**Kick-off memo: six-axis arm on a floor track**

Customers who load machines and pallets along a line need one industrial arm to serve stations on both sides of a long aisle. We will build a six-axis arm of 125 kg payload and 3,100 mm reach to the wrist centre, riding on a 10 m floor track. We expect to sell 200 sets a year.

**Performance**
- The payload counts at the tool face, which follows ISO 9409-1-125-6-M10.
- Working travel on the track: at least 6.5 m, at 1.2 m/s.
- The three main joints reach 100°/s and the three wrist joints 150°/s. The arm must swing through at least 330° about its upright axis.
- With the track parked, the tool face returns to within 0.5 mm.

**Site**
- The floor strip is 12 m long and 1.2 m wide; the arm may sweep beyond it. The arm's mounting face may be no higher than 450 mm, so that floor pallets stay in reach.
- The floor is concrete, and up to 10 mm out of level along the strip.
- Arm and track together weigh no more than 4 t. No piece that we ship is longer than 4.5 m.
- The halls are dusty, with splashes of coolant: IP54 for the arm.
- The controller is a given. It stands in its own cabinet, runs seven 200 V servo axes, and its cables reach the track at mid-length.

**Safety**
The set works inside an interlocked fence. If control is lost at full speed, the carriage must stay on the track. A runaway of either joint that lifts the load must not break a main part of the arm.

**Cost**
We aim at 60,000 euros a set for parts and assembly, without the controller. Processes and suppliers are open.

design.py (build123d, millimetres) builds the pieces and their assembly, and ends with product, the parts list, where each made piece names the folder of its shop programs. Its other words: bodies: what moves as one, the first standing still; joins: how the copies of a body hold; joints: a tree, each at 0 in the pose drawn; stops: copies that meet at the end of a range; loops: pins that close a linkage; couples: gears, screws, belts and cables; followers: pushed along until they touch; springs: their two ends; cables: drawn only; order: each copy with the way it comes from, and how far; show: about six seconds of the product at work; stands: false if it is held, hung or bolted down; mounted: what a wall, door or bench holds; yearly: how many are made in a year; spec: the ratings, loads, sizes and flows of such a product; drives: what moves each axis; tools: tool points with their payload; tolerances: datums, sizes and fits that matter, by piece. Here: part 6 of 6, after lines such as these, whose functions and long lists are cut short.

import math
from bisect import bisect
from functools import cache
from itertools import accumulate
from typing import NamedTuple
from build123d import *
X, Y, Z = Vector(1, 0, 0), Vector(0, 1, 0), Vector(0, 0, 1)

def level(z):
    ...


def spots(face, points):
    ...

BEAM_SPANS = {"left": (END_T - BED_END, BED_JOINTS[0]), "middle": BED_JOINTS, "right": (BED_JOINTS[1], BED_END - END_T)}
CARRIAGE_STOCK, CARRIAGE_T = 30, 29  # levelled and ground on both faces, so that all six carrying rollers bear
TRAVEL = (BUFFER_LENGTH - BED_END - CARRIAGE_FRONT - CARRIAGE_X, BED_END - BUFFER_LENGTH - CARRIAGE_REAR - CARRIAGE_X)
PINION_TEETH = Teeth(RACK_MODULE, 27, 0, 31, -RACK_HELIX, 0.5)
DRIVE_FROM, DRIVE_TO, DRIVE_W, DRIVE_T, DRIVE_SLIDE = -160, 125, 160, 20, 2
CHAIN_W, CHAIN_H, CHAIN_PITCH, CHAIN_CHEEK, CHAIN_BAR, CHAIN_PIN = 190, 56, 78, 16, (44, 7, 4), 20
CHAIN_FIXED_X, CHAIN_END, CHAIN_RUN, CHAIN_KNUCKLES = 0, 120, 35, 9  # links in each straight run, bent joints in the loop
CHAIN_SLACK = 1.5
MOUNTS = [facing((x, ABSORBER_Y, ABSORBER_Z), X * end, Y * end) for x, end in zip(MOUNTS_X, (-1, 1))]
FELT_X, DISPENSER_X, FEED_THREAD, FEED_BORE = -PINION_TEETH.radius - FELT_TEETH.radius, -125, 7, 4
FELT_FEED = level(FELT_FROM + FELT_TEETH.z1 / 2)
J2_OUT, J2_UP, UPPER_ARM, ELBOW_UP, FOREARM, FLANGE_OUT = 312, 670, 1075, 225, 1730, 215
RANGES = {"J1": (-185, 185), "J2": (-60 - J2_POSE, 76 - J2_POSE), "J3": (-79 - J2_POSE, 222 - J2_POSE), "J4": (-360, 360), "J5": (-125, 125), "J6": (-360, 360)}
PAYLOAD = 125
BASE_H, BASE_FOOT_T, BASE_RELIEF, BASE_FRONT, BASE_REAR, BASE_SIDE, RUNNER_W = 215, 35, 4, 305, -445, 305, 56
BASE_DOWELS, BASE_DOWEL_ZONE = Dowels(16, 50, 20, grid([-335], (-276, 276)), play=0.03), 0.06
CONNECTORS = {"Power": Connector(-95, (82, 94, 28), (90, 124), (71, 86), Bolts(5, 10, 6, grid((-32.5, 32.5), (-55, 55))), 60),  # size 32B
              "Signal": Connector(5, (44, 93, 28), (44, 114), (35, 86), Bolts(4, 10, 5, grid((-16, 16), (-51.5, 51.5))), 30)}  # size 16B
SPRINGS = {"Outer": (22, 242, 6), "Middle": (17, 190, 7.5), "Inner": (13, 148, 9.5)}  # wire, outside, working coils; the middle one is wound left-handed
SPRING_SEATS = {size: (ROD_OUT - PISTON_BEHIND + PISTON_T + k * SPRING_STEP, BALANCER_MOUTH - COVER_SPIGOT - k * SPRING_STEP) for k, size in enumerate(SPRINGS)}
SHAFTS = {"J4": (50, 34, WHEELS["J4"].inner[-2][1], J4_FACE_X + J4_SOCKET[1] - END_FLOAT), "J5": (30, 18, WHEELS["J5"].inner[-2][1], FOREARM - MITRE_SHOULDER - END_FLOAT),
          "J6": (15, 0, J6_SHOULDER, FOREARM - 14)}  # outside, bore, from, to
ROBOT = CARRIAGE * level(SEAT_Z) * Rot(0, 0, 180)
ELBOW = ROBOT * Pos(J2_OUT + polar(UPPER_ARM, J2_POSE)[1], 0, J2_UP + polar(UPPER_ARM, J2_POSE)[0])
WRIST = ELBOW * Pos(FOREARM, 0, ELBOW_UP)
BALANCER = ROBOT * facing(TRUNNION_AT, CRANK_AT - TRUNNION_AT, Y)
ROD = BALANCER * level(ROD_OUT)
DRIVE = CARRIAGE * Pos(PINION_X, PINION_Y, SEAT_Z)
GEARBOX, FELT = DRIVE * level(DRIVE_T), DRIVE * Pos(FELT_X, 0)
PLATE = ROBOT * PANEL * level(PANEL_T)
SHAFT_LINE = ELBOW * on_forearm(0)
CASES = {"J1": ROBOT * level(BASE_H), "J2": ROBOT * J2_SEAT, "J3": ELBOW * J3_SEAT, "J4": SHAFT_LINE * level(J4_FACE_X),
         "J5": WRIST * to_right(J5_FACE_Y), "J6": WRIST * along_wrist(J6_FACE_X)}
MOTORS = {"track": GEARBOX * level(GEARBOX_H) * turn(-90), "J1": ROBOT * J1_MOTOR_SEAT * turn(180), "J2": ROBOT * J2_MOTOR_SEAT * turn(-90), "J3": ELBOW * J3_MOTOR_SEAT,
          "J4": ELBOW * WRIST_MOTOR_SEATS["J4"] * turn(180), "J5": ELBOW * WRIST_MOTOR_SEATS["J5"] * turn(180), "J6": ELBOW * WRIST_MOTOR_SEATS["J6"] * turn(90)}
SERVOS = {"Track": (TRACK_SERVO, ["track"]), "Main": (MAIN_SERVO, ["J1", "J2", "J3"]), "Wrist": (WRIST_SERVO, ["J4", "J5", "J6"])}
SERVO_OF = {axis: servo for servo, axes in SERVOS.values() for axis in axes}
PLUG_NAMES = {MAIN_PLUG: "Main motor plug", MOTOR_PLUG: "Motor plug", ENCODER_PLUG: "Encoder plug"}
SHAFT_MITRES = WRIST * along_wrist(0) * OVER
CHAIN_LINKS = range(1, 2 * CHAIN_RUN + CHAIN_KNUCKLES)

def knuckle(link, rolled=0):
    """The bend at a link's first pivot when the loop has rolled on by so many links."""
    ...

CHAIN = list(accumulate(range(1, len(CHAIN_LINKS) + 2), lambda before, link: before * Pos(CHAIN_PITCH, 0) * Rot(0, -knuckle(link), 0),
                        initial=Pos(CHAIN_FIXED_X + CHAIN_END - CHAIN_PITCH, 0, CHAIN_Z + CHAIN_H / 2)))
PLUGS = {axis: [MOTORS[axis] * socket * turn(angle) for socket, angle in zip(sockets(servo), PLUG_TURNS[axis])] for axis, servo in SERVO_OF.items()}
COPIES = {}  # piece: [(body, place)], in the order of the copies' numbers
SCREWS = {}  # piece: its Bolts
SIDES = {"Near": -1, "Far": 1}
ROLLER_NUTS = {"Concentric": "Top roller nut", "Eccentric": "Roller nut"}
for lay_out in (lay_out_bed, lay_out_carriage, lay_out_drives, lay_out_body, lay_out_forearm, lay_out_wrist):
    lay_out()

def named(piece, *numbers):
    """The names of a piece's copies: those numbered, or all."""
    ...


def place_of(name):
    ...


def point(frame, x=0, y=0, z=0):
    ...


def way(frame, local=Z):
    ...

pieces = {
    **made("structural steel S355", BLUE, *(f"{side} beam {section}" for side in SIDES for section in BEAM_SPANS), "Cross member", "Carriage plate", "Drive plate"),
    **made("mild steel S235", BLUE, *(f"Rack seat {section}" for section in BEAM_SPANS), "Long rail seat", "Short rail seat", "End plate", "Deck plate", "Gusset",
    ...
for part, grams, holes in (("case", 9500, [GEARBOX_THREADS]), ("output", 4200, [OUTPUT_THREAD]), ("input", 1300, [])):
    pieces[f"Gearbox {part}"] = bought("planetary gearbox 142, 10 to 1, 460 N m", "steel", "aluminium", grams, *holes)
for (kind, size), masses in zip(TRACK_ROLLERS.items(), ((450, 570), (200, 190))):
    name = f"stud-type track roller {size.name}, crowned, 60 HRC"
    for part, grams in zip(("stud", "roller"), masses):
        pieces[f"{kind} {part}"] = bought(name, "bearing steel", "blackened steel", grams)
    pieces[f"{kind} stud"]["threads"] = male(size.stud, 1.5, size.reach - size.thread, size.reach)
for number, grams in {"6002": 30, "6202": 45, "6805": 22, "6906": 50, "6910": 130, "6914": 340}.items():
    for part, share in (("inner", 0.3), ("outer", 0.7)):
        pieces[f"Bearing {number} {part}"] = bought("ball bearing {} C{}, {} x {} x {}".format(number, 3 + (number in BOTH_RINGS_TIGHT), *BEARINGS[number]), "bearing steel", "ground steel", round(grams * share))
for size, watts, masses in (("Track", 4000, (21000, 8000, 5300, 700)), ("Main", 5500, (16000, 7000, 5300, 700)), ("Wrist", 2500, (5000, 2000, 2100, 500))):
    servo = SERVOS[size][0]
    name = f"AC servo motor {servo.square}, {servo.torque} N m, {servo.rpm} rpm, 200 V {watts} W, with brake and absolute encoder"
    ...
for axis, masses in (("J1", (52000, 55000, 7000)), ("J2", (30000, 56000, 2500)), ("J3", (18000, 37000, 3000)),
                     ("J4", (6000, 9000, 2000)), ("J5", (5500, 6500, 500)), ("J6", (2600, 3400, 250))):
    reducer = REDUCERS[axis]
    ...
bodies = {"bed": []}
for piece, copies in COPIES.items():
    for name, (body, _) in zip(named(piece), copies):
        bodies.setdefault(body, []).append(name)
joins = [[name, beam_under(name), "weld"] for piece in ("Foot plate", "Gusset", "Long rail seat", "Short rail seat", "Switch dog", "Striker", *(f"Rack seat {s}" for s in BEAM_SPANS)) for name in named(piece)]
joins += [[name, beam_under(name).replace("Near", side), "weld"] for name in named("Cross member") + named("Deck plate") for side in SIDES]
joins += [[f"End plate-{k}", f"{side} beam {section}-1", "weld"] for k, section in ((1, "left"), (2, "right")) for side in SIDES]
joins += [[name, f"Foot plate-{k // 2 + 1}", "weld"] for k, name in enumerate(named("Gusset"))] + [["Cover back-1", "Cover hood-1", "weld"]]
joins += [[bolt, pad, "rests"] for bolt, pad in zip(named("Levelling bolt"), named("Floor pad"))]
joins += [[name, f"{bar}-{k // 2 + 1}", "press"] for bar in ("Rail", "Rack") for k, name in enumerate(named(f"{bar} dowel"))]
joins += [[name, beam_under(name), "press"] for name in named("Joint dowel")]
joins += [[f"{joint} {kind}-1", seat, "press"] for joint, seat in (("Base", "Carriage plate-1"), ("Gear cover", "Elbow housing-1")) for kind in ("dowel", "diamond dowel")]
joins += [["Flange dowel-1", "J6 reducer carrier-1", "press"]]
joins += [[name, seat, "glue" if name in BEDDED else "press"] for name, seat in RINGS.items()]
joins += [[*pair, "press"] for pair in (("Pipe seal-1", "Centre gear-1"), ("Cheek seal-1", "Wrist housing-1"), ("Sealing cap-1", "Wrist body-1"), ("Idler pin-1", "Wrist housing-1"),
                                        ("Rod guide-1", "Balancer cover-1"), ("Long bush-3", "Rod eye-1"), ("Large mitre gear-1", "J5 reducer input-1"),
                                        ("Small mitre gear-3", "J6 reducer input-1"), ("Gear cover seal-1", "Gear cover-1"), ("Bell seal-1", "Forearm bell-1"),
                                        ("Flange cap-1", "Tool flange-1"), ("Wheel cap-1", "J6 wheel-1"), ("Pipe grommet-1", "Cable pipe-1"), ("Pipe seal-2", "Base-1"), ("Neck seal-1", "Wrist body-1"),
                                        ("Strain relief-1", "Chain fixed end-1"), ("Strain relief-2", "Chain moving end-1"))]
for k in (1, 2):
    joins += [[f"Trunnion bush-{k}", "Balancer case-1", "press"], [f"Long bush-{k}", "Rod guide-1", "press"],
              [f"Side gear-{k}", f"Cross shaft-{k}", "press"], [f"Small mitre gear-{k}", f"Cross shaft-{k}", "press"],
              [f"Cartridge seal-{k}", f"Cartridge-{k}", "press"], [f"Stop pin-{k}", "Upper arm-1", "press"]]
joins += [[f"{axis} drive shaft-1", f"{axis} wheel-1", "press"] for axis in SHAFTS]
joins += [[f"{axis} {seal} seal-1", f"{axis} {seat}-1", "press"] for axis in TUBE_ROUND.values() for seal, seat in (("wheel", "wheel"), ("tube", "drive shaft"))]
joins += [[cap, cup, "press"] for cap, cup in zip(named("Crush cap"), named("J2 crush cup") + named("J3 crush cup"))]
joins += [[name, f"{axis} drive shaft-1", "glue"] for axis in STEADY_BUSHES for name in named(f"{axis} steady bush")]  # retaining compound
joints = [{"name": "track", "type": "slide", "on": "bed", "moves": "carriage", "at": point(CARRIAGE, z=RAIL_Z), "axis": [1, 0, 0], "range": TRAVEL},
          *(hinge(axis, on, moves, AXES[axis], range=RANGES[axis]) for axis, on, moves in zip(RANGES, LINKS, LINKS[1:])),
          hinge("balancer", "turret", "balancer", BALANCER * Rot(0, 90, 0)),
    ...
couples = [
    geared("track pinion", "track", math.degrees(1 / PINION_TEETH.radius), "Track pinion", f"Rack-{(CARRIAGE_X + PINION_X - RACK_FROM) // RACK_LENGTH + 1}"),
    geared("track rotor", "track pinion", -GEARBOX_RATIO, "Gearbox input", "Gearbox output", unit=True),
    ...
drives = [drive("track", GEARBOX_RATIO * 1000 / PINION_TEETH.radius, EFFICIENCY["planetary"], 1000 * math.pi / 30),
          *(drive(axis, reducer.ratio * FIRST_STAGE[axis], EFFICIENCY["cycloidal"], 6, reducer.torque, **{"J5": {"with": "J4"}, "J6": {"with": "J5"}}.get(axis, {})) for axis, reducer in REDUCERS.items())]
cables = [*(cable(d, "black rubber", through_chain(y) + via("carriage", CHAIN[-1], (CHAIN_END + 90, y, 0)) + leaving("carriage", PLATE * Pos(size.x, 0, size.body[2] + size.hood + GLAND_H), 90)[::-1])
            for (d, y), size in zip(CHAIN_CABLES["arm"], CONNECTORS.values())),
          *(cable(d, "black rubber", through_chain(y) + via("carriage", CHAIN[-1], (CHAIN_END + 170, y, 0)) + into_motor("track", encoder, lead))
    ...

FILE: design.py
def put(piece, *numbers, local=Z, travel=150):
    """Steps that bring copies in along one of their own axes, those of one direction together."""
    by_way = {}
    for name in named(piece, *numbers):
        by_way.setdefault(tuple(way(place_of(name), local)), []).append(name)
    reach = SCREWS[piece].length + 5 if piece in SCREWS else travel
    return [{"put": names, "from": direction, "travel": reach} for direction, names in by_way.items()]


def in_turn(piece, **how):
    """Copies that butt against each other: every other one first."""
    count = len(COPIES[piece])
    return [step for first in (1, 2) for step in put(piece, *range(first, count + 1, 2), **how)]


def together(parts, number=1, local=Z, travel=150):
    """The parts of one bought unit."""
    return {"put": [f"{part}-{number}" for part in parts], "from": way(place_of(f"{parts[0]}-{number}"), local), "travel": travel}


def press_bearing(number, copy, local=Z, travel=60):
    return together([f"Bearing {number} {part}" for part in ("inner", "outer")], copy, local, travel)


def aside(group, steps_aside, direction, travel, **more):
    """A group that is built on the bench and then fitted."""
    return [{"group": group, "steps": steps_aside}, {"put": [f"@{group}"], "from": direction, "travel": travel, **more}]


def fit_motor(axis, *pinion):
    size, (servo, axes) = next(item for item in SERVOS.items() if axis in item[1][1])
    k, alike = axes.index(axis) + 1, [other for other in PLUGS if SERVO_OF[other].plug is servo.plug]
    bench = [together([f"{size} motor {part}" for part in ("stator", "rotor", "brake", "encoder")], k), *put(f"{size} motor seal", k, local=-Z), *pinion,
             *put(PLUG_NAMES[servo.plug], alike.index(axis) + 1), *put("Encoder plug", list(PLUGS).index(axis) + 1)]
    return [*aside(f"{axis} motor", bench, way(MOTORS[axis]), 160), *put(f"{size} motor screw", *range(4 * k - 3, 4 * k + 1))]


def reducer_unit(axis):
    return [together([f"{axis} reducer {part}" for part in ("case", "carrier", "input")]), *put(f"{axis} reducer seal", local=-Z)]


def fit_reducer(axis, *more):
    return aside(f"{axis} reducer", [*reducer_unit(axis), *more], way(CASES[axis]), 160)


def fit_shaft(axis, *more):
    """Shaft, wheel and bearings are pressed together on the bench, and slide over those that are there."""
    return aside(f"{axis} shaft", [*put(f"{axis} drive shaft"), *put(f"{axis} key", 1, local=X), *put(f"{axis} wheel", local=-Z), *more], way(SHAFT_LINE), 1600)


def fit_cross_shaft(k):
    bench = [*put("Cartridge", k), *put("Cartridge seal", k), *put("Cross shaft", k), press_bearing("6002", 2 * k - 1, -Z), press_bearing("6002", 2 * k), *put("Side shim", k),
             *put("Cross key", 2 * k - 1, 2 * k, local=X), *put("Small mitre gear", k, local=-Z)]
    return [*aside(f"cross shaft {k}", bench, way(WRIST, Y), 150), *put("Cartridge screw", *range(6 * k - 5, 6 * k + 1))]


def fit_rollers(k):
    """A block's upper and lower roller, and the side roller in its holder."""
    upper, lower, side = ([together([f"{kind} stud", f"{kind} roller"], number, -Z, 60), *put(ROLLER_NUTS[kind], number, travel=45)]
                          for kind, number in (("Concentric", k + 1), ("Eccentric", 2 * k + 1), ("Eccentric", 2 * k + 2)))
    return [*upper, *lower, *aside(f"side roller {k + 1}", [*put("Side holder", k + 1), *side], way(place_of(f"Side holder-{k + 1}")), 80)]


def fit_absorber(k):
    """It is set in its mount on the bench, passed along the trough, and lifted under the carriage."""
    bench = [*put("Absorber mount", k), together(["Absorber body", "Absorber rod"], k, -Z, 220), *put("Absorber nut", k), *put("Mount key", k, local=X, travel=30)]
    return [{"group": f"absorber {k}", "steps": bench}, {"put": [f"@absorber {k}"], "path": [[0, 0, -10], way(MOUNTS[k - 1], Z * 900), [0, 0, 300]]},
            *put("Mount screw, thread lock", *range(4 * k - 3, 4 * k + 1))]


UP = [0, 0, 1]
order = [
    # the bed is welded, milled and ground on its seats, painted, levelled, joined and anchored
    *({"put": [f"{side} beam {section}-1" for side in SIDES], "from": UP, "travel": 300} for section in BEAM_SPANS),
    *put("Cross member", travel=300), *put("End plate"), *put("Deck plate", travel=250), *put("Foot plate", local=Y), *put("Gusset", local=X),
    *in_turn("Long rail seat"), *in_turn("Short rail seat"), *put("Rack seat left"), *in_turn("Rack seat middle"), *put("Rack seat right"), *put("Switch dog"), *put("Striker", local=Y),
    *put("Lock nut"), *put("Levelling bolt"), *put("Floor pad", local=-Z, travel=20), *put("Joint dowel"), *put("Joint plate"), *put("Joint screw"), *put("Anchor"), *put("Anchor nut"),
    *in_turn("Rail"), *put("Rail screw"), *put("Rail dowel"), *in_turn("Rack"), *put("Rack screw"), *put("Rack dowel"), *put("Tray", travel=250), *put("Tray screw"),
    *put("Toothed washer", 1), *put("Earth lug", 1), *put("Toothed washer", 2), *put("Earth screw", 1),
    # the carriage runs on from the left end
    *aside("carriage", [*put("Carriage plate"), *put("Roller block", local=-Z), *put("Block screw"), *(step for k in range(len(COPIES["Roller block"])) for step in fit_rollers(k)),
                        *put("Holder screw"), *(step for piece in ("Wiper felt", "Wiper plate") for step in put(piece, local=X)), *put("Wiper screw"),
                        *put("Overtravel switch"), *put("Switch screw")], [-1, 0, 0], 5200),
    *put("Stop post"), *put("Post screw"), *put("Buffer"), *fit_absorber(1), *fit_absorber(2), *put("Guide key", local=X),
    *aside("drive plate", [*put("Drive plate"), *put("Gallery plug"), together(["Felt axle", "Felt pinion"], local=-Z)], UP, 130),
    *put("Drive washer"), *put("Drive screw"), *put("Adjuster"), *put("Adjuster screw"), *put("Jack screw"),
    *aside("track gearbox", [together(["Gearbox case", "Gearbox output", "Gearbox input"]), *put("Track pinion", local=-Z), *put("Pinion washer"), *put("Pinion screw")],
           UP, 130, lead=2 * math.pi * PINION_TEETH.radius / math.tan(math.radians(PINION_TEETH.helix)), at=point(GEARBOX)),
    *put("Gearbox screw"), *fit_motor("track"), *put("Grease dispenser"), *put("Grommet"), *put("Chain bracket"), *put("Bracket screw"),
    # each link's cheeks spring open over the pins of the one before, and the cables are laid in with them
    *put("Chain fixed end", travel=40), *put("Chain moving end", local=-Z), *put("Chain screw"), *put("Strain relief", travel=60),
    *({"put": [link], "in_place": "opened"} for link in named("Chain link")),
    # base and turret
    *put("Base dowel"), *put("Base diamond dowel"),
    *aside("base", [*put("Base"), *put("Base clip", travel=40), *put("Clip screw", 1), *put("Blanking plug", travel=30), *put("Vent plug", travel=30),
                    *put("Pipe seal", 2), *put("Drain plug", 1, travel=30)], UP, 150),
    *put("Base screw"), *put("Toothed washer", 3), *put("Earth lug", 2), *put("Toothed washer", 4), *put("Earth screw", 2),
    *fit_reducer("J1"), *put("J1 case screw"), *put("Centre gear"), *put("Centre gear screw"), *put("Pipe seal", 1),
    *aside("turret", [*put("Turret"), *put("J2 crush cup", travel=30), *put("Crush screw", 1, 2), *put("Crush cap", 1, 2, travel=30)], UP, 150),
    *put("J1 carrier screw"), *put("Cable pipe", travel=300), *put("Pipe screw"), *put("Pipe grommet"), *put("Grease nipple", 1), *put("Grease plug", 1, 4),
    *fit_motor("J1", *put("J1 pinion"), *put("J1 washer"), *put("J1 draw bolt")),
    # upper arm and balancer. The J2 and J3 input gears go in with their reducers, and are bolted to their motors once these are in place;
    # a press closes the balancer over its springs, and it is pinned in with the arm upright, its piston jacked 3 off the case's floor through the back
    *fit_reducer("J2"), *put("J2 case screw"), *fit_motor("J2"), *put("Main draw bolt", 1), *put("Upper arm", travel=60), *put("J2 carrier screw"), *put("Stop pin"),
    *aside("balancer", [*put("Balancer case"), *put("Trunnion bush", local=-Z),
                        *aside("piston", [*put("Piston rod"), *put("Piston", local=-Z), *put("Piston nut")], way(BALANCER), 400),
                        *(step for size in SPRINGS for step in put(f"{size} spring", travel=650)),
                        *aside("balancer cover", [*put("Balancer cover"), *put("Rod guide", local=-Z), *put("Long bush", 1, 2, local=-Z)], way(BALANCER), 520), *put("Balancer screw"),
                        *aside("rod eye", [*put("Rod eye"), *put("Long bush", 3)], way(BALANCER), 80), *put("Balancer cap"), *put("Cap screw")], way(BALANCER, -Z), 700),
    *put("Trunnion pin"), *put("Crank pin"), *put("Pin screw"), *put("Pin nipple", travel=30), *put("Grease nipple", 2, 3, travel=30), *put("Grease plug", 2, 3, travel=30),
    # elbow, gears, shafts and forearm
    *aside("elbow", [*put("Elbow housing"), *put("J3 crush cup", travel=30), *put("Crush screw", 3, 4), *put("Crush cap", 3, 4, travel=30), *put("Drain plug", 2, travel=30),
                     *fit_reducer("J3"), *put("J3 case screw"), *fit_motor("J3"), *put("Main draw bolt", 2)], way(ELBOW, -Y), 150), *put("J3 carrier screw"),
    *fit_shaft("J6", *put("Shaft washer", 1, travel=40), *put("Shaft screw"), *put("Wheel cap", local=-Z, travel=30), press_bearing("6906", 1, -Z), press_bearing("6906", 2, travel=1500),
               *put("J6 steady bush", 1, travel=1100), *put("J6 steady bush", 2, travel=600)),
    *fit_shaft("J5", *put("J5 wheel seal"), press_bearing("6910", 1, travel=1500), *put("J5 steady bush", travel=800)), *put("J5 tube seal"),
    *fit_shaft("J4", *put("J4 wheel seal"), press_bearing("6914", 1, travel=1200)), *put("J4 tube seal", travel=300),
    *put("Gear cover dowel"), *put("Gear cover diamond dowel"), *put("Gear cover", travel=1500), *put("Gear cover screw"), *put("Gear cover seal", travel=1500),
    *put("Grease nipple", 4), *put("Grease plug", 5, 6, 7, travel=30),
    *put("Forearm", travel=1500), *put("Forearm washer", travel=30), *put("Forearm screw"),
    *aside("bell", [*put("Forearm bell"), *put("Bell seal", local=-Z)], way(SHAFT_LINE), 500), *put("Bell washer"), *put("Bell screw"),
    {"put": named("J4 key", 2), "path": [way(SHAFT_LINE, X * 12), way(SHAFT_LINE, Z * 400)]}, *put("J5 key", 2, local=X), *put("J6 key", 2, local=X),
    # wrist
    *aside("wrist body", [*put("Wrist body"), *put("Neck seal"),
                          *aside("mitre gears", [*put("Hollow mitre gear"), press_bearing("6910", 2), press_bearing("6910", 3), press_bearing("6805", 1, -Z),
                                                 *put("Long mitre gear", local=-Z)], way(SHAFT_MITRES, -Z), 190), *put("Sealing cap", local=-Z),
                          *aside("J4 reducer", reducer_unit("J4"), way(WRIST, -X), 60), *put("J4 carrier screw")], way(SHAFT_LINE), 350), *put("J4 case screw"),
    *aside("wrist housing", [*put("Wrist housing"), *put("Cheek seal"), *put("Idler pin"), *fit_cross_shaft(2)], way(WRIST, X), 250),
    *fit_reducer("J5", *put("Large mitre gear", local=-Z)), *put("J5 carrier screw"), *put("Dome cover"), *put("J5 case washer"), *put("J5 case screw"),
    *fit_cross_shaft(1), press_bearing("6914", 2), *put("Side gear"), *put("Side washer"), *put("Side gear screw"),
    *aside("idler", [*put("Idler gear"), press_bearing("6202", 1)], way(WRIST, Y), 60), *put("Shaft washer", 2), *put("Idler screw"), *put("Side cover"), *put("Side cover screw"),
    *put("Grease nipple", 5, 6, 7, 8), *put("Grease plug", 8, 9, 10, 11),
    # the flange's dowel is pressed in on the bench, with a ring anvil under the carrier's back, so that no force goes through the main bearings
    *fit_reducer("J6", *put("Flange dowel"), *put("Small mitre gear", 3, local=-Z)), *put("J6 case screw"), *put("Tool flange"), *put("J6 carrier screw"), *put("Flange cap"),
    # wrist motors, harness and covers
    *(step for k, axis in enumerate(SHAFTS) for step in fit_motor(axis, *put(f"{axis} pinion"), *put("Wrist washer", k + 1), *put("Wrist draw bolt", k + 1))),
    *put("Sleeve bracket", local=X, travel=40), *put("Sleeve bracket screw"), *put("Harness clip", travel=40), *put("Sleeve clip", travel=40), *put("Clip screw", *range(2, 8)),
    *put("Sleeve strap"), *put("Strap screw"),
    *put("Cover stay", local=-X), *put("Stay screw"), *aside("motor cover", [*put("Cover hood"), *put("Cover back", local=-X)], way(ELBOW, -X), 400), *put("Hood screw"),
    *put("Harness guide"), *put("Guide screw"), *put("Cable cover"), *put("Cable cover screw"), *put("Plate gasket", travel=40),
    *aside("connector plate", [*put("Connector plate"), *put("Board spacer"), *put("Encoder board"), *put("Board screw")], way(PLATE), 80), *put("Plate screw"), *put("Battery box"),
    *(together([f"{name} socket", f"{name} plug"]) for name in CONNECTORS), *put("Power socket screw"), *put("Socket screw"),
]

POSES = [(0, (0, 0, 0, 0, 0, 0), 0), (-6, (90, 85, 35, 0, -40, 90), 1.8), (3, (0, 45, 55, 90, 45, 0), 1.8), (12, (-100, 90, 45, 180, 45, -180), 1.8), (0, (0, 0, 0, 0, 0, 0), 2.4)]
ROLLING = range(1, CHAIN_RUN + CHAIN_KNUCKLES + 1 + max(POSES)[0])
show = []
for (start, before, _), (end, after, seconds) in zip(POSES, POSES[1:]):
    count = abs(end - start)
    for k in range(1, count + 1):
        rolled, eased = start + (end - start) * k // count, (1 - math.cos(math.pi * k / count)) / 2
        move = {"track": 2 * CHAIN_PITCH * rolled + CHAIN_SLACK, **{axis: round(a + (b - a) * eased, 1) for axis, a, b in zip(RANGES, before, after)},
                **{f"chain link {link}": knuckle(link, rolled) - knuckle(link) for link in ROLLING}}
        show.append({"move": move, "seconds": round(seconds / count, 2), "steady": True})


def dowelled(seat, face, z):
    """The datums and fits of a piece at the base's joint: a point on its seat, and its two dowel holes, z above the joint's face."""
    holes = [point(at, z=z) for at in spots(face, BASE_DOWELS.points)]
    return {"datums": [seat, *holes], "features": [{"at": at, "size": "H7", "position": BASE_DOWEL_ZONE} for at in holes]}


tolerances = {"Base": dowelled([BASE_REAR + RUNNER_W / 2, 0, 0], level(0), BASE_FOOT_T / 2),
              "Carriage plate": dowelled([0, 0, CARRIAGE_T], level(CARRIAGE_T) * Rot(0, 0, 180), -BASE_DOWELS.sunk / 2)}

product = {
    "name": "Six-axis arm on a 10 m floor track",
    "yearly": 200,
    "pieces": pieces,
    "bodies": bodies,
    "joins": joins,
    "joints": joints,
    "stops": [{"joint": "track", "at": at, "between": ["Carriage plate-1", buffer]} for at, buffer in zip(TRAVEL, named("Buffer", 1, 3))],
    "loops": [{"between": ["balancer rod", "upper arm"], "at": point(ROD), "axis": way(ROBOT, Y)},
              {"between": [f"chain link {CHAIN_LINKS[-1]}", "carriage"], "at": point(CHAIN[-1]), "axis": [0, 1, 0]}],
    "couples": couples,
    "followers": [{"joint": body, "between": [rod, striker], "toward": -1} for (body, _), rod, striker in zip(COPIES["Absorber rod"], named("Absorber rod"), named("Striker"))],
    "springs": [{"copy": f"{size} spring-1", "from": ["balancer rod", point(BALANCER, z=start)], "to": ["balancer", point(BALANCER, z=end)]} for size, (start, end) in SPRING_SEATS.items()],
    "drives": drives,
    "tools": [{"on": "Tool flange-1", "at": point(WRIST, FLANGE_OUT), "payload_kg": PAYLOAD}],
    "cables": cables,
    "order": order,
    "tolerances": tolerances,
    "show": show,
    "stands": False,
    "mounted": named("Floor pad") + named("Anchor"),
    # the arm's 1,115 kg, and an estimate for the track: 200 kg a metre of bed and 480 kg of carriage
    "spec": {"grams": 3595000, "ip": 54, "mates": [["Tool flange-1", "PCD 125"]], "loads": [{"on": "Tool flange-1", "newtons": round(9.81 * PAYLOAD), "way": [0, 0, -1]}],
             "flows": [{"of": "grease", "bar": 5, "in": point(DRIVE, DISPENSER_X, 0, DRIVE_T / 2), "out": point(FELT * FELT_FEED, y=FEED_BORE), "bore": 2.5}]},
}
